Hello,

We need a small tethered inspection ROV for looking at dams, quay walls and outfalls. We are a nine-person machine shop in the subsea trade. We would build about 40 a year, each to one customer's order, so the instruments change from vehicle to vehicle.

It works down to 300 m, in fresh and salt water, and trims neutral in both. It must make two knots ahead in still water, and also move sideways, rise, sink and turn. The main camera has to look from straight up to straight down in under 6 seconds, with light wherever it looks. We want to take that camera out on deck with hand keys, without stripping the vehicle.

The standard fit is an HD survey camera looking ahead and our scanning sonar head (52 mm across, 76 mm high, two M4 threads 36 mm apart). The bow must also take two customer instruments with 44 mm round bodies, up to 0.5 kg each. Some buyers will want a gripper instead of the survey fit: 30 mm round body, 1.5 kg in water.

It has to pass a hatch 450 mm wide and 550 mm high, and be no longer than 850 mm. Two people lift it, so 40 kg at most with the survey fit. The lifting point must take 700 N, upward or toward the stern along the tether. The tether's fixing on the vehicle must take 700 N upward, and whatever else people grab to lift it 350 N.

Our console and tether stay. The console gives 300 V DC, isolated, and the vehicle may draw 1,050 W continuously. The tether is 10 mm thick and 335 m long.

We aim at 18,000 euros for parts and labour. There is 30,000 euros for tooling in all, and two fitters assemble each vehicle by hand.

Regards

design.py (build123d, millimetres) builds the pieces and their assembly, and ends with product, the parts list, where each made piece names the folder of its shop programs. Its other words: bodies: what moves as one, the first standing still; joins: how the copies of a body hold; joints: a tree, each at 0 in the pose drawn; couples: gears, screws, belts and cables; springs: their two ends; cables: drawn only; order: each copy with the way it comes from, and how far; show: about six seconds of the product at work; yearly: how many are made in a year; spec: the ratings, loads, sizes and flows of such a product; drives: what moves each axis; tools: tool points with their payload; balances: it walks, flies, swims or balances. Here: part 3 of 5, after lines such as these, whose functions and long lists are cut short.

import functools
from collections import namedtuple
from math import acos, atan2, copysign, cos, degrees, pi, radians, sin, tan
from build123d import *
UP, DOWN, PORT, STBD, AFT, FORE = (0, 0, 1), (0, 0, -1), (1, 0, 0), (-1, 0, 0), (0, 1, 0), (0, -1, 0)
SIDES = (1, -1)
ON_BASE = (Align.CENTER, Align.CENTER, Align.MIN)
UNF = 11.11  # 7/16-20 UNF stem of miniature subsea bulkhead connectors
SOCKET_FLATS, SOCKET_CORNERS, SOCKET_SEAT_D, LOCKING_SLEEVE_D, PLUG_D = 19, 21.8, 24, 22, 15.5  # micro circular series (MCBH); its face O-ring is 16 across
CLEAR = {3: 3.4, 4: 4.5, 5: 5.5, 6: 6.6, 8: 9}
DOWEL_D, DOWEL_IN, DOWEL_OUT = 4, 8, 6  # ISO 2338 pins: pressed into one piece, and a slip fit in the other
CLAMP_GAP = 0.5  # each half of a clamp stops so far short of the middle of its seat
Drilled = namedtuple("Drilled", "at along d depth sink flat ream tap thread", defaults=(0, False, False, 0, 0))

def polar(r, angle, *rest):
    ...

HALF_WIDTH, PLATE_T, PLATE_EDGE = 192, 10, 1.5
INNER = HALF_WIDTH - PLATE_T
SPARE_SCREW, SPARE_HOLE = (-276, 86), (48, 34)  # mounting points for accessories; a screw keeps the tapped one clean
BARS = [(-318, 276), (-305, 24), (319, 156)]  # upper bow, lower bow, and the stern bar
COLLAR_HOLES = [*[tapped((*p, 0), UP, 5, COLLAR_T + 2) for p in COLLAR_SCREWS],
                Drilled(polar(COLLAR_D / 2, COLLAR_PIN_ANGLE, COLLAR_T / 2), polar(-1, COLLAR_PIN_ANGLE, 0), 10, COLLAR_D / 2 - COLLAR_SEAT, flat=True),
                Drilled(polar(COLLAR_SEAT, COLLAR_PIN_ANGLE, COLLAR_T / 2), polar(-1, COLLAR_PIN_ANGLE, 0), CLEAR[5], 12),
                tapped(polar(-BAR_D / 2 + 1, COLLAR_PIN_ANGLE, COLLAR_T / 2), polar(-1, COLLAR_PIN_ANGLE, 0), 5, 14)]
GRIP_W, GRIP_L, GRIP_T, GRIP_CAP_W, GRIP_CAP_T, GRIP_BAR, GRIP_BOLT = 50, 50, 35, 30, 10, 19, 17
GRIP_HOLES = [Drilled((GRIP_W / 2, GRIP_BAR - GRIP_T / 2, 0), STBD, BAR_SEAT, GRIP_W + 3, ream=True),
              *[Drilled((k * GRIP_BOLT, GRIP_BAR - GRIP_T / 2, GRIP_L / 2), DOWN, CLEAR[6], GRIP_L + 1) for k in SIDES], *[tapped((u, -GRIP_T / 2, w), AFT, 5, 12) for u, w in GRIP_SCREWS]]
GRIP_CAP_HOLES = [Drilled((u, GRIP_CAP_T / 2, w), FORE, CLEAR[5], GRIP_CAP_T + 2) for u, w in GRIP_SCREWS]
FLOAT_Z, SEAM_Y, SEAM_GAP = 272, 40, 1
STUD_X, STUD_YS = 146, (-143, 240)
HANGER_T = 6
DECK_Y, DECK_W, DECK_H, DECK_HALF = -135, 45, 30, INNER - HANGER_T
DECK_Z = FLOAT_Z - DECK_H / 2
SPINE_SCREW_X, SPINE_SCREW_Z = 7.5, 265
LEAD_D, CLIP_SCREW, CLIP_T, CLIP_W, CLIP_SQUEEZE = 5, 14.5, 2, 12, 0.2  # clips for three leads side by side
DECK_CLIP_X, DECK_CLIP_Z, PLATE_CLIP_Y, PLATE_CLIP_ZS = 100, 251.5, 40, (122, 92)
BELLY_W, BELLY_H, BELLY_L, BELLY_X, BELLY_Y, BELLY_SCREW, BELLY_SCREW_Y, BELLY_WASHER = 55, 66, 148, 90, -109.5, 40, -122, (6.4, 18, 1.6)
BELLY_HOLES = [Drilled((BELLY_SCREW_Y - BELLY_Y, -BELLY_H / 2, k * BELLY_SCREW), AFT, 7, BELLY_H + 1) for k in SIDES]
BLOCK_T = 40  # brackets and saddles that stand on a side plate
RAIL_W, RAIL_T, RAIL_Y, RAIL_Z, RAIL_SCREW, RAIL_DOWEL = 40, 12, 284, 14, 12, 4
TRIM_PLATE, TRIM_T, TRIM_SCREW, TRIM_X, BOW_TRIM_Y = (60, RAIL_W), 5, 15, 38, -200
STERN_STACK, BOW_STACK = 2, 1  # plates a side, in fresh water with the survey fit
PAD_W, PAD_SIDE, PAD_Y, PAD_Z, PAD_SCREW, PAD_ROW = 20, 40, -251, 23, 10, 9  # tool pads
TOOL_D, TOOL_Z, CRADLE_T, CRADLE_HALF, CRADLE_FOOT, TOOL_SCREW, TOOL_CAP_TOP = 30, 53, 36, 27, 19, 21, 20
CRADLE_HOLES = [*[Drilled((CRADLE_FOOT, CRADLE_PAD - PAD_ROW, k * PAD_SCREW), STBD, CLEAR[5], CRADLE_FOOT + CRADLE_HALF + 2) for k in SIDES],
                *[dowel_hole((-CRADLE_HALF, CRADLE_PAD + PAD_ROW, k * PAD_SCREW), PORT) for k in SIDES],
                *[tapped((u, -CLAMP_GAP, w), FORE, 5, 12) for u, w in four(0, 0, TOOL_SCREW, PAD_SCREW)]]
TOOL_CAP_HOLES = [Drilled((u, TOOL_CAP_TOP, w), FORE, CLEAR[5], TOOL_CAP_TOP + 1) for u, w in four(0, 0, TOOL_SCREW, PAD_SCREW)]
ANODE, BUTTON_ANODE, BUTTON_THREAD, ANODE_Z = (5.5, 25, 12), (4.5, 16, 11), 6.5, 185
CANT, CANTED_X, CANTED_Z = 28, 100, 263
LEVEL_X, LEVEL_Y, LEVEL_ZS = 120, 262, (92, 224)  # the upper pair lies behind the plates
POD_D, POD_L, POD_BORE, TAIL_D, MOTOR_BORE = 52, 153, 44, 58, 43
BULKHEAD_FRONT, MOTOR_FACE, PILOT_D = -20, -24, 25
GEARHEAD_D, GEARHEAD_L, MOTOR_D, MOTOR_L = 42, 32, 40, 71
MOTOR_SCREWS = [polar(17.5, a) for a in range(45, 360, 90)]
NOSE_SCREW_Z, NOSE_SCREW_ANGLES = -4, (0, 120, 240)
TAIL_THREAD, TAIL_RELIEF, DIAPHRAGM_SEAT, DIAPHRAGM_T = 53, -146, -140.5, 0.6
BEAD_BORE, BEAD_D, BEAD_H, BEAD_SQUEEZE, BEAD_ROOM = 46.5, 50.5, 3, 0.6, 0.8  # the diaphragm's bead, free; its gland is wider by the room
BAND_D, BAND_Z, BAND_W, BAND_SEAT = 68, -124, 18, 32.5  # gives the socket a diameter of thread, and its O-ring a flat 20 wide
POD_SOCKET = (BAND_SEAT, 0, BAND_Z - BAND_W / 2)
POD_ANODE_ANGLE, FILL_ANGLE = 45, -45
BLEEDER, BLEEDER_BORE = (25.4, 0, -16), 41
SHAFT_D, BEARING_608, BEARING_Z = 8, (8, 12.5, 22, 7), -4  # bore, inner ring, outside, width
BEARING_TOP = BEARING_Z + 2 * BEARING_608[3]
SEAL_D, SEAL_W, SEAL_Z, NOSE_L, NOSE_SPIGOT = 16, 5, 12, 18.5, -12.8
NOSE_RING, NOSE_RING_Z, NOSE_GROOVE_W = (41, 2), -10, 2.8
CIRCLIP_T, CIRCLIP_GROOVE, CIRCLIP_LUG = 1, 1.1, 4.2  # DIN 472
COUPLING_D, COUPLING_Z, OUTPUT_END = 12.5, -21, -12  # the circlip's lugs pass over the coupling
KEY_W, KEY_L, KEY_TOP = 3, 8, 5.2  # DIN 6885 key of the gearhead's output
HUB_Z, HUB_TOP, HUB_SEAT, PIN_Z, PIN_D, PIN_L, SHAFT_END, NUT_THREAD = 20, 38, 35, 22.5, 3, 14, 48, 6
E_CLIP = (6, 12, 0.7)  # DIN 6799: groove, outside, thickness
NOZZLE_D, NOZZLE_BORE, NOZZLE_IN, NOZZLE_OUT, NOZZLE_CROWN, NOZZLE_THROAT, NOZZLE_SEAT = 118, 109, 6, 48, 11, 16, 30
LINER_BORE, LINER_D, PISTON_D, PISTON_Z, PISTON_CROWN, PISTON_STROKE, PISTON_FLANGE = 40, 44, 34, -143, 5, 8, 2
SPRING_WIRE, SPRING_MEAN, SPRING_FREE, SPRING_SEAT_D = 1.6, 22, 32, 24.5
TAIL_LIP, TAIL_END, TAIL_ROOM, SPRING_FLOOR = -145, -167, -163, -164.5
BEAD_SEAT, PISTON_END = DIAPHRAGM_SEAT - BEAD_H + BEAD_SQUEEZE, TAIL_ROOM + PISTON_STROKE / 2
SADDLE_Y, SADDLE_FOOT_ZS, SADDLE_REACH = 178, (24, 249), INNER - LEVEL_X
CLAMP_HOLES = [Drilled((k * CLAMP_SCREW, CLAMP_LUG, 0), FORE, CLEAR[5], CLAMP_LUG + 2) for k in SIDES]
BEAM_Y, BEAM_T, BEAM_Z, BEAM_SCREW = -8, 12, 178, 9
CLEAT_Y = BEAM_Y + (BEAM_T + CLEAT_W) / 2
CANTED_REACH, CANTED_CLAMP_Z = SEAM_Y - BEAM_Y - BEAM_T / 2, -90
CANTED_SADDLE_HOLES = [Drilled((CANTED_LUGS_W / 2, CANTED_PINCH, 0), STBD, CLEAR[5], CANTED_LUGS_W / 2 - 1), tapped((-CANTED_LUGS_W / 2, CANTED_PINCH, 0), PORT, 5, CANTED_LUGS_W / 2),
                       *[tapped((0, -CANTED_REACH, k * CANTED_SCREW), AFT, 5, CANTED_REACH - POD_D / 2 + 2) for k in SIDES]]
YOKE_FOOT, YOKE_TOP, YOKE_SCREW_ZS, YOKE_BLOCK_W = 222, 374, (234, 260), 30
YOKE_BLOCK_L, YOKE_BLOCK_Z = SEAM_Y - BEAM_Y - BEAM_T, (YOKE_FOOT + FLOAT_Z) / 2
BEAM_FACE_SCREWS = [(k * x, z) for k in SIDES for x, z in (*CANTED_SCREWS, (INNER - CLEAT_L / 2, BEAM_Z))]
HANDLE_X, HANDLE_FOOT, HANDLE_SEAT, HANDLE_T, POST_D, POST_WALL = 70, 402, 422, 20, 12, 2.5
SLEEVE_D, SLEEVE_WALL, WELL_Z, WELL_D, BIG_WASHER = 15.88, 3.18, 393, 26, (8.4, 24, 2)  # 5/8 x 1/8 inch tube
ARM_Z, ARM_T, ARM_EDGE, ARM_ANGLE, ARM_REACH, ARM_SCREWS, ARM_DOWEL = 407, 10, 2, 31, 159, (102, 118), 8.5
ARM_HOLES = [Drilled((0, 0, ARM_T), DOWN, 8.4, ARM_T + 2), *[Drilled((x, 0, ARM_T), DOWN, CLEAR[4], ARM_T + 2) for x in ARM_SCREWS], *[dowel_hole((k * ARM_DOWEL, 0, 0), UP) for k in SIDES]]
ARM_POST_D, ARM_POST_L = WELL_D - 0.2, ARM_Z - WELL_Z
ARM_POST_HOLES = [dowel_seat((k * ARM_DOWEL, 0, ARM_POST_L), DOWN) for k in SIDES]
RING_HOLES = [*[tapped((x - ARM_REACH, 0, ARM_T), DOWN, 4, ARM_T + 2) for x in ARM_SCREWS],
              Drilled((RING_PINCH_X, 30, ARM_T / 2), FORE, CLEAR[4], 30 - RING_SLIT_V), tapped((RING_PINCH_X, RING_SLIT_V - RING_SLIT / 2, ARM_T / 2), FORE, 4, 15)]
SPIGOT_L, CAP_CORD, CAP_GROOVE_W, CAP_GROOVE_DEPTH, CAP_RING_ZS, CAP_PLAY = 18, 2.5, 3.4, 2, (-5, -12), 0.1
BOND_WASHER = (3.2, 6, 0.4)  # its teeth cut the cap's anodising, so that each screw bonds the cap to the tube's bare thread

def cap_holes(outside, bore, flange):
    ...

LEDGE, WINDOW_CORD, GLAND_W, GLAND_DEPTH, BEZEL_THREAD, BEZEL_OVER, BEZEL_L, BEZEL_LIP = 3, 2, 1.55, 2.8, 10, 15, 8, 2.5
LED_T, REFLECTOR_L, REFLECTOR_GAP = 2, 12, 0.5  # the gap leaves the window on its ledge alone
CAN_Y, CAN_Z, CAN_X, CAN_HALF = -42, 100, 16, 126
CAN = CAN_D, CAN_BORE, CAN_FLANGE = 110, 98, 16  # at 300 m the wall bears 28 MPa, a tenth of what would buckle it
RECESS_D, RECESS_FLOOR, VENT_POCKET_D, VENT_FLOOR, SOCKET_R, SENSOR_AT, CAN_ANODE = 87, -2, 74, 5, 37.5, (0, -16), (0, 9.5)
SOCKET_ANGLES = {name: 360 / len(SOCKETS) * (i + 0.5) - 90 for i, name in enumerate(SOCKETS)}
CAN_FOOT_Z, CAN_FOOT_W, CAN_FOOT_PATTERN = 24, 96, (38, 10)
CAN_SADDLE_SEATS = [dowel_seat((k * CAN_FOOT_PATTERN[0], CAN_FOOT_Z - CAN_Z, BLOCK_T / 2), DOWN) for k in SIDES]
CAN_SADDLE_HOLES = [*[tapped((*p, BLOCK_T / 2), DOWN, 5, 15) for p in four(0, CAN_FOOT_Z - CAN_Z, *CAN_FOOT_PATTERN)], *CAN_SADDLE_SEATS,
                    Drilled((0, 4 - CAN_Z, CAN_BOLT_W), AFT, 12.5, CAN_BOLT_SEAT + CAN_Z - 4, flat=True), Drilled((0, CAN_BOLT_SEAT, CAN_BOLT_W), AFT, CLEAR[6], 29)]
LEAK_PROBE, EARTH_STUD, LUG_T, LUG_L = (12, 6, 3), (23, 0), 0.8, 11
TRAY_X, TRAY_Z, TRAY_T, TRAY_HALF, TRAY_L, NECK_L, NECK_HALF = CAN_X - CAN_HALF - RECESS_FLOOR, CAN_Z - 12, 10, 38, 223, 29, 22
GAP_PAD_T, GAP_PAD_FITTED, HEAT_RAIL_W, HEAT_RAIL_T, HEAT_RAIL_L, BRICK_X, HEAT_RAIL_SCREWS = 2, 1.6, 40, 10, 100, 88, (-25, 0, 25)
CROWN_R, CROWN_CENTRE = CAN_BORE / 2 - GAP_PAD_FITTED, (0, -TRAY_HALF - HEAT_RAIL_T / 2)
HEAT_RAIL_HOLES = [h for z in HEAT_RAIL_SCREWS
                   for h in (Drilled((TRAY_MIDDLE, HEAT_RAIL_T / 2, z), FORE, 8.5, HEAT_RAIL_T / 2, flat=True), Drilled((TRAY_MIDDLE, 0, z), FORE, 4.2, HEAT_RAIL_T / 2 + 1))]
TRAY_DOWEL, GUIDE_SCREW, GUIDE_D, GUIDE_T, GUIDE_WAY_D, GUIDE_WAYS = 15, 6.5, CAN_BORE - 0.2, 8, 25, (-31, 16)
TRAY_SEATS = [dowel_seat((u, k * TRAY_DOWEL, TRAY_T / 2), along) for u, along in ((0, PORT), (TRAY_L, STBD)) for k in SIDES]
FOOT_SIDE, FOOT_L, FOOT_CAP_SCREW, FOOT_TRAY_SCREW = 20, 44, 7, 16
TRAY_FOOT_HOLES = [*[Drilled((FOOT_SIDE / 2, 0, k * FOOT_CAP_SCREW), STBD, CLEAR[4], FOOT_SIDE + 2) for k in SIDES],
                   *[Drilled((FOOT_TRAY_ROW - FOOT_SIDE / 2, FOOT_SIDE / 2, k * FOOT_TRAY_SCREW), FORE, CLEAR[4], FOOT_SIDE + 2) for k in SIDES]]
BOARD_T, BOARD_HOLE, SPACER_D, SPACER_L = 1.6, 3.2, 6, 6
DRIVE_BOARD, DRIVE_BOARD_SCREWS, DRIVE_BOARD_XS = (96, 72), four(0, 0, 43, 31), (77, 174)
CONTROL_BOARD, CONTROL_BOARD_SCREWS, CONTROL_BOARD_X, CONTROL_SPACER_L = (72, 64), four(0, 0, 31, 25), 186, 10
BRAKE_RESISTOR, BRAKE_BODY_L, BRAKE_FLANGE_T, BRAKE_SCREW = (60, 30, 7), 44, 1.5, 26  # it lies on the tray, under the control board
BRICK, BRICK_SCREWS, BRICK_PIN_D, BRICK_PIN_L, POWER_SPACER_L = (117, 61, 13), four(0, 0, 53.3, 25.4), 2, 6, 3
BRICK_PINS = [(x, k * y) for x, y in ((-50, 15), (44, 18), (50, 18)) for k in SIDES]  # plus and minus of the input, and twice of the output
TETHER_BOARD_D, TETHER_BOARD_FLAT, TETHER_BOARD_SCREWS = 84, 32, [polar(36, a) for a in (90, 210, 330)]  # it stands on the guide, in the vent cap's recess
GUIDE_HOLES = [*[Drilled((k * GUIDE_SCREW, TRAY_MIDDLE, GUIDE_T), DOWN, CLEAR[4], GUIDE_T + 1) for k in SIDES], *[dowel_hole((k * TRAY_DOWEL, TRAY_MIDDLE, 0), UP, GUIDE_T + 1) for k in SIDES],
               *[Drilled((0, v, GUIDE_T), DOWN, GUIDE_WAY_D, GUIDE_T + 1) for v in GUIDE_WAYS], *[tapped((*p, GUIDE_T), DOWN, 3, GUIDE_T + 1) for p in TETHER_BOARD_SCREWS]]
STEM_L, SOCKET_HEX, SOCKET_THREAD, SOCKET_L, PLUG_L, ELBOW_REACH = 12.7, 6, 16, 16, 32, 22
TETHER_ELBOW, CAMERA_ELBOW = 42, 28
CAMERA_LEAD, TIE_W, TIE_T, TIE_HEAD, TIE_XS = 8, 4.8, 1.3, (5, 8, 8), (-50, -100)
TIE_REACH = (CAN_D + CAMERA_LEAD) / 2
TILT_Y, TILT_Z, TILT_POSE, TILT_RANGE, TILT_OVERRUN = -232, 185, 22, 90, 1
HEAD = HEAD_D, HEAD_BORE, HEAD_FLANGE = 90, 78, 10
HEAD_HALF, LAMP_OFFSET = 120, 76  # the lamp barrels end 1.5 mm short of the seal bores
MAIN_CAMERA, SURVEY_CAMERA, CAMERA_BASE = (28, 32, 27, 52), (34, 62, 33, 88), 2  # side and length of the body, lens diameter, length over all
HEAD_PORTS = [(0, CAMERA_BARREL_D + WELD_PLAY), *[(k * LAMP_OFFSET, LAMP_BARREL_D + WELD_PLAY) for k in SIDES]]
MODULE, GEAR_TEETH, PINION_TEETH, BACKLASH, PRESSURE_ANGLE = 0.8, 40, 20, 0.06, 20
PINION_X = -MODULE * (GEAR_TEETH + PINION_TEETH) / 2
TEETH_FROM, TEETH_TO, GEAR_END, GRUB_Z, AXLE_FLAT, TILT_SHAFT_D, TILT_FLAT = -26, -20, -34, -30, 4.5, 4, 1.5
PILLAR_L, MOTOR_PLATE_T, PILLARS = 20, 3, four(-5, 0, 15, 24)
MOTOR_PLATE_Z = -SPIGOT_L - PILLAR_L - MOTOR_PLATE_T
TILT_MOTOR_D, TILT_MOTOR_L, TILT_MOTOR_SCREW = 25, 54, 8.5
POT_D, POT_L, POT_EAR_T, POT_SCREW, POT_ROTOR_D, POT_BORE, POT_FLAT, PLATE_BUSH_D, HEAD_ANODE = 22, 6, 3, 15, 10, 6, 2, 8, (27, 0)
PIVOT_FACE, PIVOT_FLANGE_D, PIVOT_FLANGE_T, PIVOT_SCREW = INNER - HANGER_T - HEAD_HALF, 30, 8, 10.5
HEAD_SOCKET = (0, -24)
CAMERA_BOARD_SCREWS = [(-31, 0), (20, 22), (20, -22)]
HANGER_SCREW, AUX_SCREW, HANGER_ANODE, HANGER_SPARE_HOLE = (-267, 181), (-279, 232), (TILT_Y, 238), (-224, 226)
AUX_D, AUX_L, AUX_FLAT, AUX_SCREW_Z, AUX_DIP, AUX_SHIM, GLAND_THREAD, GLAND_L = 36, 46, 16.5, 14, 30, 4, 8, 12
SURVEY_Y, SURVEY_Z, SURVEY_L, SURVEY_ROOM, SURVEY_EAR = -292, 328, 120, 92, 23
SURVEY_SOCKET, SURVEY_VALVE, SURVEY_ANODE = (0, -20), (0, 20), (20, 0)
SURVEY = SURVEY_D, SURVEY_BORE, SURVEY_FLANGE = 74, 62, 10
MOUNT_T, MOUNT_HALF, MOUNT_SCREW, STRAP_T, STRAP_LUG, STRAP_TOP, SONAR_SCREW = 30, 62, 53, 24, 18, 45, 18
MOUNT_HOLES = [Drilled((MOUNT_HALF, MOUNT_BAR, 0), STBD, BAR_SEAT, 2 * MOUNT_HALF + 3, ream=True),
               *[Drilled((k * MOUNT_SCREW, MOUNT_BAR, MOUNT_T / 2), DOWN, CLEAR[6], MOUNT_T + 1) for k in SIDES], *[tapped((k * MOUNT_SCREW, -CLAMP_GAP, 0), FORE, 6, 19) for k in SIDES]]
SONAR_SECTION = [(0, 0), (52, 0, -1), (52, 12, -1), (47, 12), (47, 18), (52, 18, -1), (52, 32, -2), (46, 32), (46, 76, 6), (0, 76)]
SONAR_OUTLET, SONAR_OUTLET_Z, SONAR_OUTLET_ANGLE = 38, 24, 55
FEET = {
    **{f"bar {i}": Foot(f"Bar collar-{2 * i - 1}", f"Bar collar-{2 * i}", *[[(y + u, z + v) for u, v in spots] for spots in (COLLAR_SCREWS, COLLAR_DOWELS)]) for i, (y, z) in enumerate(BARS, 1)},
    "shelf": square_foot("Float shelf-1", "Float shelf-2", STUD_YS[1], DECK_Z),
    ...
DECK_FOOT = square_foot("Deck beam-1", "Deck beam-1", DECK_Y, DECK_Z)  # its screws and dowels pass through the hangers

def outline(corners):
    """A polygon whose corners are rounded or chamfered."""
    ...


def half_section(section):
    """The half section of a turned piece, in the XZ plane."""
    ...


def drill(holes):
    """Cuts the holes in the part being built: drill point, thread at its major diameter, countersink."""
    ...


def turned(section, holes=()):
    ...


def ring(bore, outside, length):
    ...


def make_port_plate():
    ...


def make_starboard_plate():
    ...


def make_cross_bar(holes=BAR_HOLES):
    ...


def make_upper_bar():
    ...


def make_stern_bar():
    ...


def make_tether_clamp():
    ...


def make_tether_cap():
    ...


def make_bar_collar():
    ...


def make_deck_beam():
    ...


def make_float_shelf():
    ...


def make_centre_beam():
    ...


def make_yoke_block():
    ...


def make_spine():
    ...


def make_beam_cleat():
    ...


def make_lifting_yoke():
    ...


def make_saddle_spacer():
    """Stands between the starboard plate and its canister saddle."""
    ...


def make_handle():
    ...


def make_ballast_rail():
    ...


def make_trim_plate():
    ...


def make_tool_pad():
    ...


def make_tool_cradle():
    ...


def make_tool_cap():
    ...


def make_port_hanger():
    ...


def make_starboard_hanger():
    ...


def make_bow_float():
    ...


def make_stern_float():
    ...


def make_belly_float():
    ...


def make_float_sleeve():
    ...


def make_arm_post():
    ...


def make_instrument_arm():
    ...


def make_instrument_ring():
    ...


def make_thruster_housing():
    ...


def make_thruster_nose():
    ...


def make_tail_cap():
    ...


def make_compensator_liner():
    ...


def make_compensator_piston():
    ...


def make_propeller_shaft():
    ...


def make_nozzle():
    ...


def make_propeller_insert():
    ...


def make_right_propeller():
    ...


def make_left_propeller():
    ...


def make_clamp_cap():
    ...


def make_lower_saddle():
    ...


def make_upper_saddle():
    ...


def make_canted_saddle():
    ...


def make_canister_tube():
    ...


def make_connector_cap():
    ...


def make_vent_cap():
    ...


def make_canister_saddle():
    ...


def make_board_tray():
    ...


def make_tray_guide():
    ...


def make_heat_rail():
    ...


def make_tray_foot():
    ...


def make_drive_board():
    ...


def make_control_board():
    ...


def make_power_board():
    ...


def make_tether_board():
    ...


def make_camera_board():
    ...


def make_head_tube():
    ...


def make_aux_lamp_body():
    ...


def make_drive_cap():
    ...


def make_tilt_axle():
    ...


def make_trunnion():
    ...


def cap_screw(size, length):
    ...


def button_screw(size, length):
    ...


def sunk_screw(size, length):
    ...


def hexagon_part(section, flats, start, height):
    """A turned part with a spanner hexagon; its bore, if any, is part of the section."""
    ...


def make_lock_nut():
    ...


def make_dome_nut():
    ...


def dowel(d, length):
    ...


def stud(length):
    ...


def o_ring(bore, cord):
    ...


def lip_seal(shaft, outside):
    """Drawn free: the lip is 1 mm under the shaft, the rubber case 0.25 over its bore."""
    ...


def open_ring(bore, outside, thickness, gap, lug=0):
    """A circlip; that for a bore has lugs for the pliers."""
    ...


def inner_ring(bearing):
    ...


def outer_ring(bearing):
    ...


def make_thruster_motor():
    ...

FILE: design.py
def make_thruster_motor_output():
    with BuildPart() as shaft:
        revolve(half_section([(0, MOTOR_FACE - 5.9), (SHAFT_D - 0.02, MOTOR_FACE - 5.9), (SHAFT_D - 0.02, OUTPUT_END, -0.4), (0, OUTPUT_END)]), Axis.Z)
        with BuildSketch(Plane.YZ):
            with Locations((0, OUTPUT_END - 0.6 - KEY_L / 2)):
                SlotOverall(KEY_L, KEY_W - 0.02, rotation=90)
        extrude(amount=KEY_TOP)
    return shaft.part


def make_diaphragm():
    """Its bead, which the liner squeezes by a fifth, is drawn half squeezed."""
    wall, web, fold, bead = 2 * DIAPHRAGM_T, DIAPHRAGM_SEAT - DIAPHRAGM_T, PISTON_Z - 5, BEAD_SEAT - BEAD_SQUEEZE / 2
    return turned([(0, PISTON_Z), (PISTON_D, PISTON_Z), (PISTON_D, fold, 1.4), (LINER_BORE, fold, 1.4), (LINER_BORE, web), (BEAD_BORE, web), (BEAD_BORE, bead, 0.9), (BEAD_D, bead, 0.9),
                   (BEAD_D, DIAPHRAGM_SEAT), (LINER_BORE - wall, DIAPHRAGM_SEAT), (LINER_BORE - wall, fold + DIAPHRAGM_T, 0.8), (PISTON_D + wall, fold + DIAPHRAGM_T, 0.8),
                   (PISTON_D + wall, PISTON_Z + DIAPHRAGM_T), (0, PISTON_Z + DIAPHRAGM_T)])


def make_compensator_spring():
    """Five coils with ground ends, drawn as their envelope at the fitted length"""
    return ring(SPRING_MEAN - SPRING_WIRE, SPRING_MEAN + SPRING_WIRE, PISTON_Z - PISTON_CROWN - SPRING_FLOOR)


def make_thruster_oil():
    """It fills the whole pod from shaft seal to diaphragm; only the body behind the bulkhead is drawn"""
    motor, crown, wall = make_thruster_motor(), PISTON_Z + DIAPHRAGM_T, LINER_BORE - 2 * DIAPHRAGM_T
    with BuildPart() as oil:
        revolve(half_section([(0, MOTOR_FACE - 10), (GEARHEAD_D - 0.2, MOTOR_FACE - 10), (GEARHEAD_D - 0.2, MOTOR_FACE), (MOTOR_BORE, MOTOR_FACE), (MOTOR_BORE, DIAPHRAGM_SEAT),
                              (wall, DIAPHRAGM_SEAT), (wall, crown), (0, crown)]), Axis.Z)
        add(motor, mode=Mode.SUBTRACT)
        drill([Drilled(POD_SOCKET, STBD, UNF, STEM_L, flat=True)])
    return oil.part


def make_tilt_motor():
    return turned([(0, -TILT_MOTOR_L), (TILT_MOTOR_D - 0.6, -TILT_MOTOR_L, -1), (TILT_MOTOR_D - 0.6, -24), (TILT_MOTOR_D, -24), (TILT_MOTOR_D, 0), (6.96, 0), (6.96, 2.5, -0.3),
                   (TILT_SHAFT_D + 0.04, 2.5), (TILT_SHAFT_D + 0.04, -5), (0, -5)], [Drilled((0, k * TILT_MOTOR_SCREW, 0), DOWN, 3, 7, flat=True) for k in SIDES])


def make_potentiometer():
    with BuildPart() as body:
        with BuildSketch():
            SlotCenterToCenter(2 * POT_SCREW, 7, rotation=90)
            with GridLocations(0, 2 * POT_SCREW, 1, 2):
                Circle(BOARD_HOLE / 2, mode=Mode.SUBTRACT)
        extrude(amount=-POT_EAR_T)
        with BuildSketch():
            Circle(POT_D / 2)
        extrude(amount=-POT_L)
        Cylinder(POT_ROTOR_D / 2 + 0.05, 2 * POT_L, mode=Mode.SUBTRACT)
    return body.part


def make_potentiometer_shaft():
    """Hollow, with a D bore."""
    with BuildPart() as rotor:
        with BuildSketch():
            Circle(POT_ROTOR_D / 2)
            Circle(POT_BORE / 2, mode=Mode.SUBTRACT)
            with Locations((POT_FLAT, 0)):
                Rectangle(1.5, POT_BORE, align=(Align.MIN, Align.CENTER))
        extrude(amount=0.5 - POT_L)
    return rotor.part


def make_pillar():
    return hexagon_part([(3, 0), (6.3, 0), (6.3, PILLAR_L), (3, PILLAR_L), (3, PILLAR_L + 6, -0.3), (0, PILLAR_L + 6), (0, 8), (3, 8)], 5.5, 0, PILLAR_L)


@functools.cache
def make_socket():
    """Bulkhead half of a subsea connector, with its keyed pin well."""
    with BuildPart() as socket:
        add(hexagon_part([(0, -STEM_L), (UNF, -STEM_L, -0.8), (UNF, 0), (SOCKET_CORNERS, 0, -0.4), (SOCKET_CORNERS, SOCKET_HEX, -0.8),
                          (SOCKET_THREAD, SOCKET_HEX), (SOCKET_THREAD, SOCKET_L, -0.6), (0, SOCKET_L)], SOCKET_FLATS, 0, SOCKET_HEX))
        with BuildSketch(Plane.XY.offset(SOCKET_L)):
            Circle(4.5)
            with Locations((4.5, 0)):
                Rectangle(3, 2, mode=Mode.SUBTRACT)
        extrude(amount=-7, mode=Mode.SUBTRACT)
    return socket.part


def plug_sleeve():
    return [(0, SOCKET_L), (SOCKET_THREAD, SOCKET_L), (SOCKET_THREAD, SOCKET_HEX + 2), (LOCKING_SLEEVE_D, SOCKET_HEX + 2, -0.5), (LOCKING_SLEEVE_D, SOCKET_L + 4, -0.4)]


@functools.cache
def make_plug():
    return turned([*plug_sleeve(), (PLUG_D, SOCKET_L + 4), (10, PLUG_L), (0, PLUG_L)])


def make_branch_plug():
    """Its tail takes three leads side by side."""
    return turned([*plug_sleeve(), (PLUG_D, SOCKET_L + 4), (PLUG_D, PLUG_L), (0, PLUG_L)])


def elbow_plug(height):
    """A moulded right-angle plug; its lead leaves along +x."""
    with BuildPart() as plug:
        revolve(half_section([*plug_sleeve(), (PLUG_D, SOCKET_L + 4), (PLUG_D, height + 8, 1), (0, height + 8)]), Axis.Z)
        with BuildSketch(Plane.YZ):
            with Locations((0, height)):
                Circle(6)
        extrude(amount=ELBOW_REACH)
    return plug.part


def port_fitting(d, length, well, stem=UNF, stem_l=STEM_L):
    """Relief valve or vent plug."""
    return turned([(0, -stem_l), (stem, -stem_l, -0.6), (stem, 0), (d, 0), (d, length, -1), (well, length), (well, length - 3), (0, length - 3)])


def make_depth_sensor():
    return hexagon_part([(0, -STEM_L), (UNF, -STEM_L, -0.6), (UNF, 0), (SOCKET_CORNERS, 0, -0.4), (SOCKET_CORNERS, SOCKET_HEX, -0.8), (5, SOCKET_HEX), (5, 3), (0, 3)], SOCKET_FLATS, 0, SOCKET_HEX)


def make_gland():
    return hexagon_part([(0, -GLAND_THREAD), (GLAND_THREAD, -GLAND_THREAD, -0.6), (GLAND_THREAD, 0), (13.6, 0), (13.6, 5, -0.7), (11, 5), (8, GLAND_L), (0, GLAND_L)], 12, 0, 5)


def glass(window):
    return turned([(0, -window.t), (window.d, -window.t, -0.5), (window.d, 0, -0.3), (0, 0)])

def led_module(window):
    d = window.d - 2 * LEDGE - 0.4
    return turned([(0, 0), (d, 0, -0.3), (d, LED_T), (9, LED_T), (9, LED_T + 2, 1.5), (0, LED_T + 2)])


def camera_block(side, body, lens, length, ear):
    with BuildPart() as camera:
        with BuildSketch():
            SlotCenterToCenter(2 * ear, 8)
            with GridLocations(2 * ear, 0, 2, 1):
                Circle(BOARD_HOLE / 2, mode=Mode.SUBTRACT)
        extrude(amount=CAMERA_BASE)
        with BuildSketch():
            RectangleRounded(side, side, 3)
        extrude(amount=body)
        revolve(half_section([(0, body), (lens, body), (lens, length, -1), (lens - 5, length), (lens - 10, length - 3), (0, length - 2)]), Axis.Z)
    return camera.part


def make_converter():
    with BuildPart() as brick:
        with BuildSketch():
            RectangleRounded(*BRICK[:2], 3)
            with Locations(*BRICK_SCREWS):
                Circle(CLEAR[3] / 2, mode=Mode.SUBTRACT)
        extrude(amount=BRICK[2])
        with Locations(*[(*p, BRICK[2]) for p in BRICK_PINS]):
            Cylinder(BRICK_PIN_D / 2, BRICK_PIN_L, align=ON_BASE)
    return brick.part


def make_brake_resistor():
    with BuildPart() as resistor:
        with BuildSketch():
            RectangleRounded(*BRAKE_RESISTOR[:2], 2)
            with GridLocations(2 * BRAKE_SCREW, 0, 2, 1):
                Circle(CLEAR[3] / 2, mode=Mode.SUBTRACT)
        extrude(amount=BRAKE_FLANGE_T)
        Box(BRAKE_BODY_L, *BRAKE_RESISTOR[1:], align=ON_BASE)
    return resistor.part


def make_gap_pad():
    """Bent over a heat rail's crown, and drawn at its free thickness."""
    with BuildPart() as pad:
        with BuildSketch():
            with Locations(CROWN_CENTRE):
                Circle(CROWN_R + GAP_PAD_T)
                Circle(CROWN_R, mode=Mode.SUBTRACT)
            Rectangle(HEAT_RAIL_W, 2 * HEAT_RAIL_T, mode=Mode.INTERSECT)
        extrude(amount=HEAT_RAIL_L / 2, both=True)
    return pad.part


def make_sonar():
    with BuildPart() as sonar:
        revolve(half_section(SONAR_SECTION), Axis.Z)
        with Locations(Plane((0, 0, SONAR_OUTLET_Z), z_dir=polar(1, SONAR_OUTLET_ANGLE, 0))):
            Cylinder(4.5, SONAR_OUTLET, align=ON_BASE)
        drill([Drilled((k * SONAR_SCREW, 0, 0), UP, 4, 9, flat=True) for k in SIDES])
    return sonar.part


def make_earth_lug():
    with BuildPart() as lug:
        with BuildSketch():
            Circle(4)
            Rectangle(LUG_L, 3, align=(Align.MAX, Align.CENTER))
            Circle(2.15, mode=Mode.SUBTRACT)
        extrude(amount=LUG_T)
        with Locations((-LUG_L, 0, 0)):
            Box(5, 3, 3, align=(Align.MIN, Align.CENTER, Align.MIN))
    return lug.part


def make_lead_clip():
    half, high = 1.5 * LEAD_D, LEAD_D - CLIP_SQUEEZE
    with BuildPart() as clip:
        extrude(Plane.XZ * outline([(-half - CLIP_T, 0), (-half, 0), (-half, high), (half, high), (half, 0), (CLIP_SCREW + 5.5, 0), (CLIP_SCREW + 5.5, CLIP_T), (half + CLIP_T, CLIP_T),
                                    (half + CLIP_T, high + CLIP_T, 2), (-half - CLIP_T, high + CLIP_T, 2)]), amount=CLIP_W / 2, both=True)
        drill([Drilled((CLIP_SCREW, 0, 0), UP, 5.3, CLIP_T, flat=True)])
    return clip.part


def make_cable_tie():
    """Drawn tight round the canister's tube and the camera's lead, which lies on it toward x."""
    tangent = degrees(acos((CAN_D - CAMERA_LEAD) / (CAN_D + CAMERA_LEAD)))
    with BuildPart() as tie:
        with BuildSketch():
            for wall, mode in ((TIE_T, Mode.ADD), (0, Mode.SUBTRACT)):
                with BuildLine():
                    on_tube = CenterArc((0, 0), CAN_D / 2 + wall, tangent, 360 - 2 * tangent)
                    on_lead = CenterArc((TIE_REACH, 0), CAMERA_LEAD / 2 + wall, -tangent, 2 * tangent)
                    Line(on_tube @ 1, on_lead @ 0)
                    Line(on_lead @ 1, on_tube @ 0)
                make_face(mode=mode)
        extrude(amount=TIE_W / 2, both=True)
        with Locations((-(CAN_D + TIE_T + TIE_HEAD[0]) / 2, 0, 0)):
            Box(*TIE_HEAD)
    return tie.part


def make_leak_probe():
    with BuildPart() as probe:
        Box(*LEAK_PROBE, align=ON_BASE)
    return probe.part


# ================================================================ where the groups stand
def frame(origin, z_dir, x_dir=None):
    return Plane(origin, x_dir=x_dir, z_dir=z_dir).location


def upright(origin, k=1):
    """A profile seen from the bow: x toward side k, y up."""
    return frame(origin, (0, -k, 0), (k, 0, 0))


def lift(z):
    return Pos(0, 0, z)


def plate_screws(spots, sides=SIDES):
    return [frame((k * HALF_WIDTH, *p), (k, 0, 0)) for k in sides for p in spots]


def on_holes(place, holes):
    """Screws whose heads bear at the mouths of these holes."""
    return [place * frame(h.at, -Vector(h.along)) for h in holes]


def on_band(thruster, angle):
    return thruster * frame(polar(BAND_SEAT, angle, POD_SOCKET[2]), polar(1, angle, 0))


FLIP = Rot(180, 0, 0)
THRUSTER_NAMES = ("upper port", "upper starboard", "lower port", "lower starboard", "canted port", "canted starboard")
AT_BARS = [frame((0, *p), PORT, FORE) for p in BARS]
AT_COLLARS = [place * end for place in AT_BARS for end in (frame((0, 0, INNER), DOWN, AFT), lift(-INNER))]
AT_THRUSTERS = [*[frame((k * LEVEL_X, LEVEL_Y, z), AFT, (-k, 0, 0)) for z in reversed(LEVEL_ZS) for k in SIDES],  # upper pair, lower pair, canted pair; port first
                *[frame((k * CANTED_X, SEAM_Y, CANTED_Z), (k * sin(radians(CANT)), 0, cos(radians(CANT))), AFT) for k in SIDES]]
AT_SADDLES = [upright((k * LEVEL_X, SADDLE_Y, z), k) for z in reversed(LEVEL_ZS) for k in SIDES]
AT_CLAMPS = [*[p * Rot(0, 0, 90) for p in AT_SADDLES[:2]], *AT_SADDLES[2:]]
AT_CANTED_SADDLES = [t * lift(CANTED_CLAMP_Z) * Rot(90 - 90 * k, 0, -90) for k, t in zip(SIDES, AT_THRUSTERS[4:])]
AT_CRADLE = upright((PAD_W - INNER + CRADLE_HALF, PAD_Y, TOOL_Z))
AT_TOOL_CAP = AT_CRADLE * Pos(0, -2 * CLAMP_GAP)
AT_STACKS = [*[(Pos(k * TRIM_X, RAIL_Y, RAIL_Z + RAIL_T / 2), STERN_STACK) for k in SIDES], *[(frame((k * (INNER - PAD_W), BOW_TRIM_Y, PAD_Z), (-k, 0, 0), AFT), BOW_STACK) for k in SIDES]]
AT_GRIP = Pos(0, BARS[2][0] - GRIP_BAR, BARS[2][1])
AT_GRIP_CLAMP, AT_GRIP_CAP = AT_GRIP * Pos(0, GRIP_T / 2), AT_GRIP * Rot(0, 0, 180) * Pos(0, GRIP_CAP_T / 2)
AT_GRIP_BOLTS = on_holes(AT_GRIP_CLAMP, GRIP_HOLES[1:3])
AT_GRIP_NUTS = [p * lift(-GRIP_L) * FLIP for p in AT_GRIP_BOLTS]
AT_CLIPS = [*[frame((k * DECK_CLIP_X, DECK_Y - DECK_W / 2, DECK_CLIP_Z), FORE, UP) for k in SIDES], *[frame((-INNER, PLATE_CLIP_Y, z), PORT, (0, 0, k)) for k, z in zip(SIDES, PLATE_CLIP_ZS)]]
AT_BELLY = [frame((k * BELLY_X, BELLY_Y, FLOAT_Z - DECK_H - BELLY_H / 2), PORT, AFT) for k in SIDES]
AT_BELLY_SCREWS = [p for place in AT_BELLY for p in on_holes(place, BELLY_HOLES)]
AT_STUDS = [Pos(k * STUD_X, y, WELL_Z) for y in STUD_YS for k in SIDES]
AT_ARMS = [frame((k * STUD_X, STUD_YS[0], ARM_Z), UP, polar(1, -90 - k * ARM_ANGLE, 0)) for k in SIDES]
AT_RINGS = [arm * Pos(ARM_REACH, 0, -ARM_T) for arm in AT_ARMS]
AT_CAN = frame((CAN_X, CAN_Y, CAN_Z), PORT, AFT)
AT_CAN_CAPS = [AT_CAN * lift(CAN_HALF), AT_CAN * lift(-CAN_HALF) * Rot(0, 180, 0)]
AT_CAN_SADDLES = [cap * lift(BLOCK_T / 2) for cap in AT_CAN_CAPS]
AT_SOCKET = {name: AT_CAN * frame(polar(SOCKET_R, angle, -CAN_HALF - CAN_FLANGE), DOWN, PORT) for name, angle in SOCKET_ANGLES.items()}
AT_TRAY = Pos(TRAY_X, CAN_Y, TRAY_Z)
AT_TRAY_FOOT = AT_TRAY * upright((FOOT_SIDE / 2, 0, TRAY_T + FOOT_SIDE / 2))
AT_DRIVE_BOARDS = [AT_TRAY * Pos(x, 0, TRAY_T + SPACER_L) for x in DRIVE_BOARD_XS]
AT_HEAT_RAILS = [frame((TRAY_X + BRICK_X, CAN_Y - k * CROWN_CENTRE[1], CAN_Z), (-k, 0, 0), UP) for k in SIDES]
AT_CONTROL_BOARD = AT_TRAY * Pos(CONTROL_BOARD_X, 0, -CONTROL_SPACER_L) * FLIP
AT_BRAKE = AT_TRAY * Pos(CONTROL_BOARD_X, 0, 0) * FLIP
AT_BRICK = AT_TRAY * Pos(BRICK_X, 0, 0) * FLIP
AT_POWER_BOARD = AT_BRICK * lift(BRICK[2] + POWER_SPACER_L)
AT_GUIDE = frame((TRAY_X + TRAY_L, CAN_Y, CAN_Z), PORT, AFT)
AT_TETHER_BOARD = AT_GUIDE * lift(GUIDE_T + SPACER_L)
AT_PIVOT = frame((0, TILT_Y, TILT_Z), PORT, FORE)
AT_HEAD = AT_PIVOT * Rot(0, 0, TILT_POSE)
AT_AXLE, AT_TRUNNION = AT_PIVOT * lift(HEAD_HALF), AT_PIVOT * lift(-HEAD_HALF) * FLIP
AT_DRIVE_CAP, AT_PLAIN_CAP = AT_HEAD * lift(HEAD_HALF), AT_HEAD * lift(-HEAD_HALF) * FLIP
AT_CAMERA, *AT_LAMPS = [AT_HEAD * frame((0, 0, z), PORT, UP) for z, _ in HEAD_PORTS]
AT_MOTOR_PLATE = AT_DRIVE_CAP * lift(MOTOR_PLATE_Z)
AT_TILT_MOTOR = AT_MOTOR_PLATE * Pos(PINION_X, 0, 0)
AT_PINION = AT_DRIVE_CAP * Pos(PINION_X, 0, 0) * Rot(0, 0, (180 + TILT_POSE * GEAR_TEETH) / PINION_TEETH)
AT_CAMERA_BOARD = AT_HEAD * lift(SPIGOT_L + SPACER_L - HEAD_HALF)
AT_HEAD_SOCKET = AT_PLAIN_CAP * frame((*HEAD_SOCKET, HEAD_FLANGE), UP, FORE)
AT_AUX = [frame((k * (INNER - HANGER_T - AUX_SHIM - AUX_FLAT), *AUX_SCREW), (0, -cos(radians(AUX_DIP)), -sin(radians(AUX_DIP))), (k, 0, 0)) * lift(-AUX_SCREW_Z) for k in SIDES]
AT_SURVEY = upright((0, SURVEY_Y, SURVEY_Z))
AT_SURVEY_CAP = AT_SURVEY * Rot(0, 180, 0)
AT_SURVEY_SOCKET = AT_SURVEY_CAP * Pos(*SURVEY_SOCKET, SURVEY_FLANGE)
AT_MOUNT = upright((0, BARS[0][0], SURVEY_Z))
AT_SONAR = Pos(0, BARS[0][0], SURVEY_Z + STRAP_TOP)
AT_PROBES = [AT_CAN_CAPS[1] * frame((0, -36.5, RECESS_FLOOR), DOWN, AFT), AT_DRIVE_CAP * Pos(0, 34, -SPIGOT_L) * FLIP]  # at the bottom of each housing, below all that is live
AT_ANODES = [frame((0, BEAM_Y - BEAM_T / 2, ANODE_Z), FORE), AT_CAN_CAPS[1] * Pos(*CAN_ANODE, CAN_FLANGE)]
AT_BUTTONS = [*[on_band(t, POD_ANODE_ANGLE) for t in AT_THRUSTERS], *[frame((k * DECK_HALF, *HANGER_ANODE), (-k, 0, 0)) for k in SIDES],
              AT_DRIVE_CAP * Pos(*HEAD_ANODE, HEAD_FLANGE), AT_SURVEY_CAP * Pos(*SURVEY_ANODE, SURVEY_FLANGE)]
AT_CAP_SCREWS = [p for cap, size in (*[(c, CAN) for c in AT_CAN_CAPS], (AT_DRIVE_CAP, HEAD), (AT_PLAIN_CAP, HEAD), (AT_SURVEY_CAP, SURVEY)) for p in on_holes(cap, cap_holes(*size))]
AT_EARTH = AT_TRAY * Pos(*EARTH_STUD) * FLIP * Rot(0, 0, 90)
TWO_PIN = [on_band(t, 0) for t in AT_THRUSTERS]
SIX_PIN = [AT_SOCKET[name] for name in ("drive 1", "drive 2", "lamps")]
EIGHT_PIN = [AT_SOCKET["sonar"], AT_SOCKET["survey"], AT_SOCKET["camera"], AT_SURVEY_SOCKET, AT_HEAD_SOCKET]
BOARD_FIXINGS = [*[b * Pos(*p) for b in AT_DRIVE_BOARDS for p in DRIVE_BOARD_SCREWS], *[AT_TETHER_BOARD * Pos(*p) for p in TETHER_BOARD_SCREWS],
                 *[AT_CAMERA_BOARD * Pos(*p) for p in CAMERA_BOARD_SCREWS]]
CONTROL_FIXINGS, POWER_FIXINGS = [AT_CONTROL_BOARD * Pos(*p) for p in CONTROL_BOARD_SCREWS], [AT_POWER_BOARD * Pos(*p) for p in BRICK_SCREWS]
FRAME_SCREWS = [(k, name, p) for k in SIDES for name, foot in FEET.items() if (k, name) != (-1, "canister") for p in foot.screws]
DOWELS = [  # the copy that each is pressed into, and the mouth of its seat
    *[(owner, frame((k * INNER, *p), (k, 0, 0))) for foot in FEET.values() for k, owner in zip(SIDES, foot) for p in foot.dowels],
    *[("Tool pad-2", frame((PAD_W - INNER, *p), PORT)) for p in FEET["pad"].dowels],
    *[("Board tray-1", p) for p in on_holes(AT_TRAY, TRAY_SEATS)],
    *[("Canister saddle-2", p) for p in on_holes(AT_CAN_SADDLES[1], CAN_SADDLE_SEATS)],
    *[(f"Arm post-{i}", p) for i, arm in enumerate(AT_ARMS, 1) for p in on_holes(arm * lift(-ARM_POST_L), ARM_POST_HOLES)]]
AT_SPINE_SCREWS = [frame((k * SPINE_SCREW_X, DECK_Y - DECK_W / 2, SPINE_SCREW_Z), FORE) for k in SIDES]
AT_SADDLE_SCREWS = [p for s in AT_CAN_SADDLES for p in on_holes(s, CAN_SADDLE_HOLES[-1:])]
AT_MOUNT_NUTS = [p * lift(-MOUNT_T) * FLIP for p in on_holes(AT_MOUNT, MOUNT_HOLES[1:3])]
GRUB_L, WASHER_M5, WASHER_M6, NUT_DEPTH, STUD_LS = 5, (5.3, 10, 1), (6.4, 12, 1.6), 8, (172, 144)

if __name__ == "__main__":
    collar, shelf, trim_plate = make_bar_collar(), make_float_shelf(), make_trim_plate()
    sleeve, arm_post, arm, arm_ring, dome_nut = make_float_sleeve(), make_arm_post(), make_instrument_arm(), make_instrument_ring(), make_dome_nut()
    housing, nose, tail_cap, shaft, nozzle = make_thruster_housing(), make_thruster_nose(), make_tail_cap(), make_propeller_shaft(), make_nozzle()
    right_propeller, left_propeller, motor, diaphragm, nut = make_right_propeller(), make_left_propeller(), make_thruster_motor(), make_diaphragm(), make_lock_nut()
    clamp_cap, lower_saddle, upper_saddle, canted_saddle, can_saddle = make_clamp_cap(), make_lower_saddle(), make_upper_saddle(), make_canted_saddle(), make_canister_saddle()
    output, insert, oil = make_thruster_motor_output(), make_propeller_insert(), make_thruster_oil()
    liner, piston, spring = make_compensator_liner(), make_compensator_piston(), make_compensator_spring()
    drive_board, heat_rail, gap_pad, pillar, aux_body, gland = make_drive_board(), make_heat_rail(), make_gap_pad(), make_pillar(), make_aux_lamp_body(), make_gland()
    assembly = Compound(children=[
        Plane.YZ.offset(-HALF_WIDTH).location * make_starboard_plate(),  # Starboard plate-1
        Plane.YZ.offset(INNER).location * make_port_plate(),  # Port plate-1
        AT_BARS[0] * make_upper_bar(),  # Upper bar-1
        AT_BARS[1] * make_cross_bar(),  # Cross bar-1
        AT_BARS[2] * make_stern_bar(),  # Stern bar-1
        AT_GRIP_CLAMP * make_tether_clamp(),  # Tether clamp-1
        *[p * ring(*WASHER_M6) for p in AT_GRIP_NUTS],  # Tether washer
        *[p * cap_screw(6, 60) for p in AT_GRIP_BOLTS],  # Tether bolt
        *[p * lift(WASHER_M6[2]) * nut for p in AT_GRIP_NUTS],  # Tether nut
        AT_GRIP_CAP * make_tether_cap(),  # Tether cap-1
        *[p * cap_screw(5, 20) for p in on_holes(AT_GRIP_CAP, GRIP_CAP_HOLES)],  # Tether screw
        *[p * collar for p in AT_COLLARS],  # Bar collar
        *[p * button_screw(5, 40) for c in AT_COLLARS for p in on_holes(c, COLLAR_HOLES[5:6])],  # Collar screw
        *[frame((k * HALF_WIDTH, *p), (k, 0, 0)) * sunk_screw(5, 20) for k, _, p in FRAME_SCREWS],  # Frame screw
        *[p * sunk_screw(5, 55) for p in plate_screws(FEET["canister"].screws, [-1])],  # Long frame screw
        *[p * sunk_screw(5, 30) for p in plate_screws(DECK_FOOT.screws)],  # Deck screw
        *[p * sunk_screw(5, 10) for p in plate_screws([SPARE_SCREW])],  # Blanking screw
        *[p * sunk_screw(5, 16) for p in plate_screws([HANGER_SCREW]) + [frame((k * INNER, *AUX_SCREW), (k, 0, 0)) for k in SIDES]],  # Hanger screw
        *[p * lift(-DOWEL_IN) * dowel(DOWEL_D, DOWEL_IN + DOWEL_OUT) for _, p in DOWELS],  # Dowel
        *[frame((k * (DECK_HALF - DOWEL_IN), *p), (k, 0, 0)) * dowel(DOWEL_D, DOWEL_IN + HANGER_T + DOWEL_OUT) for k in SIDES for p in DECK_FOOT.dowels],  # Deck dowel
        frame((0, DECK_Y, DECK_Z), PORT, AFT) * make_deck_beam(),  # Deck beam-1
        *[upright((k * INNER, STUD_YS[1], FLOAT_Z), k) * shelf for k in SIDES],  # Float shelf
        frame((0, RAIL_Y, RAIL_Z), PORT, AFT) * make_ballast_rail(),  # Ballast rail-1
        *[p * lift(i * TRIM_T) * trim_plate for p, count in AT_STACKS for i in range(count)],  # Trim plate
        *[p * Pos(k * TRIM_SCREW, 0, count * TRIM_T) * cap_screw(6, 20) for p, count in AT_STACKS for k in SIDES],  # Trim screw
        *[p * make_lead_clip() for p in AT_CLIPS],  # Lead clip
        *[p * Pos(CLIP_SCREW, 0, CLIP_T) * button_screw(5, 12) for p in AT_CLIPS],  # Clip screw
        *[frame((k * (INNER - PAD_W / 2), PAD_Y, PAD_Z), AFT, PORT) * make_tool_pad() for k in SIDES],  # Tool pad
        AT_CRADLE * make_tool_cradle(),  # Tool cradle-1
        *[p * ring(*WASHER_M5) for p in on_holes(AT_CRADLE, CRADLE_HOLES[:2])],  # Cradle washer
        *[p * lift(WASHER_M5[2]) * cap_screw(5, 60) for p in on_holes(AT_CRADLE, CRADLE_HOLES[:2])],  # Cradle screw
        AT_TOOL_CAP * make_tool_cap(),  # Tool cap-1
        *[p * cap_screw(5, 30) for p in on_holes(AT_TOOL_CAP, TOOL_CAP_HOLES)],  # Tool screw
        *[frame((k * INNER, CLEAT_Y, BEAM_Z), (-k, 0, 0), AFT) * make_beam_cleat() for k in SIDES],  # Beam cleat
        *[p * ring(*ANODE) for p in AT_ANODES],  # Anode
        *[p * lift(ANODE[2]) * cap_screw(5, 20) for p in AT_ANODES],  # Anode screw
        *[p * ring(*BUTTON_ANODE) for p in AT_BUTTONS],  # Button anode
        *[p * lift(BUTTON_ANODE[2]) * cap_screw(4, 16) for p in AT_BUTTONS],  # Button anode screw
        upright((0, BEAM_Y - BEAM_T / 2, YOKE_BLOCK_Z)) * make_spine(),  # Spine-1
        *[p * ring(*WASHER_M6) for p in AT_SPINE_SCREWS + AT_SADDLE_SCREWS + AT_MOUNT_NUTS],  # Seat washer
        *[p * lift(WASHER_M6[2]) * cap_screw(6, 60) for p in AT_SPINE_SCREWS],  # Spine screw
        upright((0, BEAM_Y + BEAM_T / 2, 0)) * make_centre_beam(),  # Centre beam-1
        upright((0, SEAM_Y - BEAM_T / 2, YOKE_BLOCK_Z)) * make_yoke_block(),  # Yoke block-1
        upright((0, SEAM_Y + BEAM_T / 2, 0)) * make_lifting_yoke(),  # Lifting yoke-1
        *[frame((0, SEAM_Y + BEAM_T / 2, z), AFT) * cap_screw(8, 75) for z in YOKE_SCREW_ZS],  # Yoke screw
        frame((-INNER, CAN_Y, CAN_FOOT_Z), PORT, AFT) * make_saddle_spacer(),  # Saddle spacer-1
        upright((0, SEAM_Y, 0)) * make_handle(),  # Handle-1
        *[Pos(k * HANDLE_X, SEAM_Y, HANDLE_SEAT) * cap_screw(6, 30) for k in SIDES],  # Handle screw
        make_bow_float(),  # Bow float-1
        make_stern_float(),  # Stern float-1
        *[p * make_belly_float() for p in AT_BELLY],  # Belly float
        *[p * ring(*BELLY_WASHER) for p in AT_BELLY_SCREWS],  # Belly washer
        *[p * lift(BELLY_WASHER[2]) * cap_screw(6, 80) for p in AT_BELLY_SCREWS],  # Belly screw
        *[p * lift(FLOAT_Z - WELL_Z) * sleeve for p in AT_STUDS],  # Float sleeve
        *[p * ring(*BIG_WASHER) for p in [a * lift(ARM_T) for a in AT_ARMS] + AT_STUDS[2:]],  # Float washer
        *[p * lift(ARM_T + BIG_WASHER[2] + NUT_DEPTH) * stud(STUD_LS[0]) for p in AT_ARMS],  # Bow stud
        *[p * lift(BIG_WASHER[2] + NUT_DEPTH) * stud(STUD_LS[1]) for p in AT_STUDS[2:]],  # Stern stud
        *[p * lift(BIG_WASHER[2]) * dome_nut for p in [a * lift(ARM_T) for a in AT_ARMS] + AT_STUDS[2:]],  # Dome nut
        *[p * lift(-ARM_POST_L) * arm_post for p in AT_ARMS],  # Arm post
        *[p * arm for p in AT_ARMS],  # Instrument arm
        *[p * arm_ring for p in AT_RINGS],  # Instrument ring
        *[p * button_screw(4, 20) for a in AT_ARMS for p in on_holes(a, ARM_HOLES[1:3])],  # Arm screw
        *[p * cap_screw(4, 30) for r in AT_RINGS for p in on_holes(r, RING_HOLES[2:3])],  # Pinch screw
        *[t * housing for t in AT_THRUSTERS],  # Thruster housing
        *[t * motor for t in AT_THRUSTERS],  # Thruster motor
        *[t * output for t in AT_THRUSTERS],  # Thruster motor output
        *[t * Pos(*p, BULKHEAD_FRONT) * cap_screw(3, 10) for t in AT_THRUSTERS for p in MOTOR_SCREWS],  # Motor screw
        *[t * nose for t in AT_THRUSTERS],  # Thruster nose
        *[t * lift(NOSE_RING_Z) * o_ring(*NOSE_RING) for t in AT_THRUSTERS],  # Nose O-ring

        *[t * lift(SEAL_Z) * lip_seal(SHAFT_D, SEAL_D) for t in AT_THRUSTERS],  # Shaft seal
        *[t * shaft for t in AT_THRUSTERS],  # Propeller shaft
        *[t * lift(BEARING_Z + i * BEARING_608[3]) * inner_ring(BEARING_608) for t in AT_THRUSTERS for i in range(2)],  # Shaft bearing inner
        *[t * lift(BEARING_Z + i * BEARING_608[3]) * outer_ring(BEARING_608) for t in AT_THRUSTERS for i in range(2)],  # Shaft bearing outer
        *[t * lift(BEARING_TOP) * open_ring(*E_CLIP, 5.3) for t in AT_THRUSTERS],  # Shaft clip
        *[t * lift(BEARING_Z - CIRCLIP_T) * open_ring(18.5, BEARING_608[2] + 1, CIRCLIP_T, 5, CIRCLIP_LUG) for t in AT_THRUSTERS],  # Nose circlip
        *[p * button_screw(5, 5) for t in AT_THRUSTERS for p in (t * frame(BLEEDER, PORT), on_band(t, FILL_ANGLE))],  # Oil screw
        *[t * oil for t in AT_THRUSTERS],  # Thruster oil
        *[t * diaphragm for t in AT_THRUSTERS],  # Diaphragm
        *[t * liner for t in AT_THRUSTERS],  # Compensator liner
        *[t * piston for t in AT_THRUSTERS],  # Compensator piston
        *[t * lift(SPRING_FLOOR) * spring for t in AT_THRUSTERS],  # Compensator spring
        *[t * tail_cap for t in AT_THRUSTERS],  # Tail cap
        *[t * nozzle for t in AT_THRUSTERS],  # Nozzle
        *[t * frame(polar(NOZZLE_SEAT, a, NOSE_SCREW_Z), polar(1, a, 0)) * button_screw(3, 12) for t in AT_THRUSTERS for a in NOSE_SCREW_ANGLES],  # Nose screw
        *[t * frame((-PIN_L / 2, 0, PIN_Z), PORT) * dowel(PIN_D, PIN_L) for t in AT_THRUSTERS],  # Drive pin
        *[t * insert for t in AT_THRUSTERS],  # Propeller insert
        *[t * right_propeller for t in AT_THRUSTERS[0::2]],  # Right propeller
        *[t * left_propeller for t in AT_THRUSTERS[1::2]],  # Left propeller
        *[t * lift(HUB_TOP) * ring(*WASHER_M6) for t in AT_THRUSTERS],  # Propeller washer
        *[t * lift(HUB_TOP + WASHER_M6[2]) * nut for t in AT_THRUSTERS],  # Propeller nut
        *[p * upper_saddle for p in AT_SADDLES[:2]],  # Upper saddle
        *[p * lower_saddle for p in AT_SADDLES[2:]],  # Lower saddle
        *[p * canted_saddle for p in AT_CANTED_SADDLES],  # Canted saddle
        *[p * cap_screw(5, 20) for s in AT_CANTED_SADDLES for p in on_holes(s, CANTED_SADDLE_HOLES[:1])],  # Saddle pinch screw
        *[p * clamp_cap for p in AT_CLAMPS],  # Clamp cap
        *[p * cap_screw(5, 25) for c in AT_CLAMPS for p in on_holes(c, CLAMP_HOLES)],  # Clamp screw
        *[frame((x, BEAM_Y - BEAM_T / 2, z), FORE) * cap_screw(5, 25) for x, z in BEAM_FACE_SCREWS],  # Beam screw
        AT_CAN * make_canister_tube(),  # Canister tube-1
        AT_CAN_CAPS[0] * make_vent_cap(),  # Vent cap-1
        AT_CAN_CAPS[1] * make_connector_cap(),  # Connector cap-1
        *[c * lift(z) * o_ring(CAN_BORE - 2 * CAP_GROOVE_DEPTH, CAP_CORD) for c in AT_CAN_CAPS for z in CAP_RING_ZS],  # Canister O-ring
        *[p * ring(*BOND_WASHER) for p in AT_CAP_SCREWS],  # Bond washer
        *[p * lift(BOND_WASHER[2]) * cap_screw(3, 25) for p in AT_CAP_SCREWS[:8]],  # Canister screw
        *[p * port_fitting(24, 30, 14) for p in (AT_CAN_CAPS[0] * lift(CAN_FLANGE), AT_SURVEY_CAP * Pos(*SURVEY_VALVE, SURVEY_FLANGE))],  # Relief valve
        AT_CAN_CAPS[1] * Pos(*SENSOR_AT, CAN_FLANGE) * make_depth_sensor(),  # Depth sensor-1
        *[p * can_saddle for p in AT_CAN_SADDLES],  # Canister saddle
        *[p * lift(WASHER_M6[2]) * cap_screw(6, 35) for p in AT_SADDLE_SCREWS],  # Saddle screw
        *[frame((x, CAN_Y, CAN_Z), PORT, FORE) * make_cable_tie() for x in TIE_XS],  # Cable tie
        *[p * make_socket() for p in TWO_PIN],  # Power socket
        *[p * make_plug() for p in TWO_PIN],  # Power plug
        *[p * make_socket() for p in SIX_PIN],  # Branch socket
        *[p * make_branch_plug() for p in SIX_PIN],  # Branch plug
        *[p * make_socket() for p in EIGHT_PIN],  # Signal socket
        *[p * make_plug() for p in EIGHT_PIN[:4]],  # Signal plug
        AT_HEAD_SOCKET * elbow_plug(CAMERA_ELBOW),  # Camera plug-1
        AT_SOCKET["tether"] * make_socket(),  # Tether socket-1
        AT_SOCKET["tether"] * elbow_plug(TETHER_ELBOW),  # Tether plug-1
        AT_TRAY * make_board_tray(),  # Board tray-1
        AT_TRAY_FOOT * make_tray_foot(),  # Tray foot-1
        *[p * cap_screw(4, 30) for p in on_holes(AT_TRAY_FOOT, TRAY_FOOT_HOLES)],  # Tray screw
        AT_GUIDE * make_tray_guide(),  # Tray guide-1
        *[p * button_screw(4, 16) for p in on_holes(AT_GUIDE, GUIDE_HOLES[:2])],  # Guide screw
        *[p * heat_rail for p in AT_HEAT_RAILS],  # Heat rail
        *[p * button_screw(4, 12) for r in AT_HEAT_RAILS for p in on_holes(r, HEAT_RAIL_HOLES[1::2])],  # Heat rail screw
        *[p * gap_pad for p in AT_HEAT_RAILS],  # Gap pad
        AT_EARTH * make_earth_lug(),  # Earth lug-1
        AT_EARTH * lift(LUG_T) * cap_screw(4, 8),  # Earth screw-1
        AT_BRICK * make_converter(),  # Converter-1
        *[p * lift(-POWER_SPACER_L) * ring(BOARD_HOLE, SPACER_D, POWER_SPACER_L) for p in POWER_FIXINGS],  # Short spacer
        AT_POWER_BOARD * make_power_board(),  # Power board-1
        *[p * lift(BOARD_T) * cap_screw(3, 25) for p in POWER_FIXINGS],  # Converter screw
        AT_BRAKE * make_brake_resistor(),  # Brake resistor-1
        *[AT_BRAKE * Pos(k * BRAKE_SCREW, 0, BRAKE_FLANGE_T) * cap_screw(3, 8) for k in SIDES],  # Resistor screw
        AT_TETHER_BOARD * make_tether_board(),  # Tether board-1
        *[p * drive_board for p in AT_DRIVE_BOARDS],  # Drive board
        AT_CONTROL_BOARD * make_control_board(),  # Control board-1
        AT_CAMERA_BOARD * make_camera_board(),  # Camera board-1
        *[p * lift(-SPACER_L) * ring(BOARD_HOLE, SPACER_D, SPACER_L) for p in BOARD_FIXINGS],  # Board spacer
        *[p * lift(BOARD_T) * cap_screw(3, 14) for p in BOARD_FIXINGS],  # Board screw
        *[p * lift(-CONTROL_SPACER_L) * ring(BOARD_HOLE, SPACER_D, CONTROL_SPACER_L) for p in CONTROL_FIXINGS],  # Long spacer
        *[p * lift(BOARD_T) * cap_screw(3, 20) for p in CONTROL_FIXINGS],  # Long board screw
        *[p * make_leak_probe() for p in AT_PROBES],  # Leak probe
        Plane.YZ.offset(INNER - HANGER_T).location * make_port_hanger(),  # Port hanger-1
        Plane.YZ.offset(-INNER).location * make_starboard_hanger(),  # Starboard hanger-1
        AT_AXLE * make_tilt_axle(),  # Tilt axle-1
        AT_TRUNNION * make_trunnion(),  # Trunnion-1
        *[p * Pos(0, k * PIVOT_SCREW, PIVOT_FACE + HANGER_T) * sunk_screw(4, 12) for p in (AT_AXLE, AT_TRUNNION) for k in SIDES],  # Pivot screw
        AT_HEAD * make_head_tube(),  # Head tube-1
        AT_DRIVE_CAP * make_drive_cap(),  # Drive cap-1
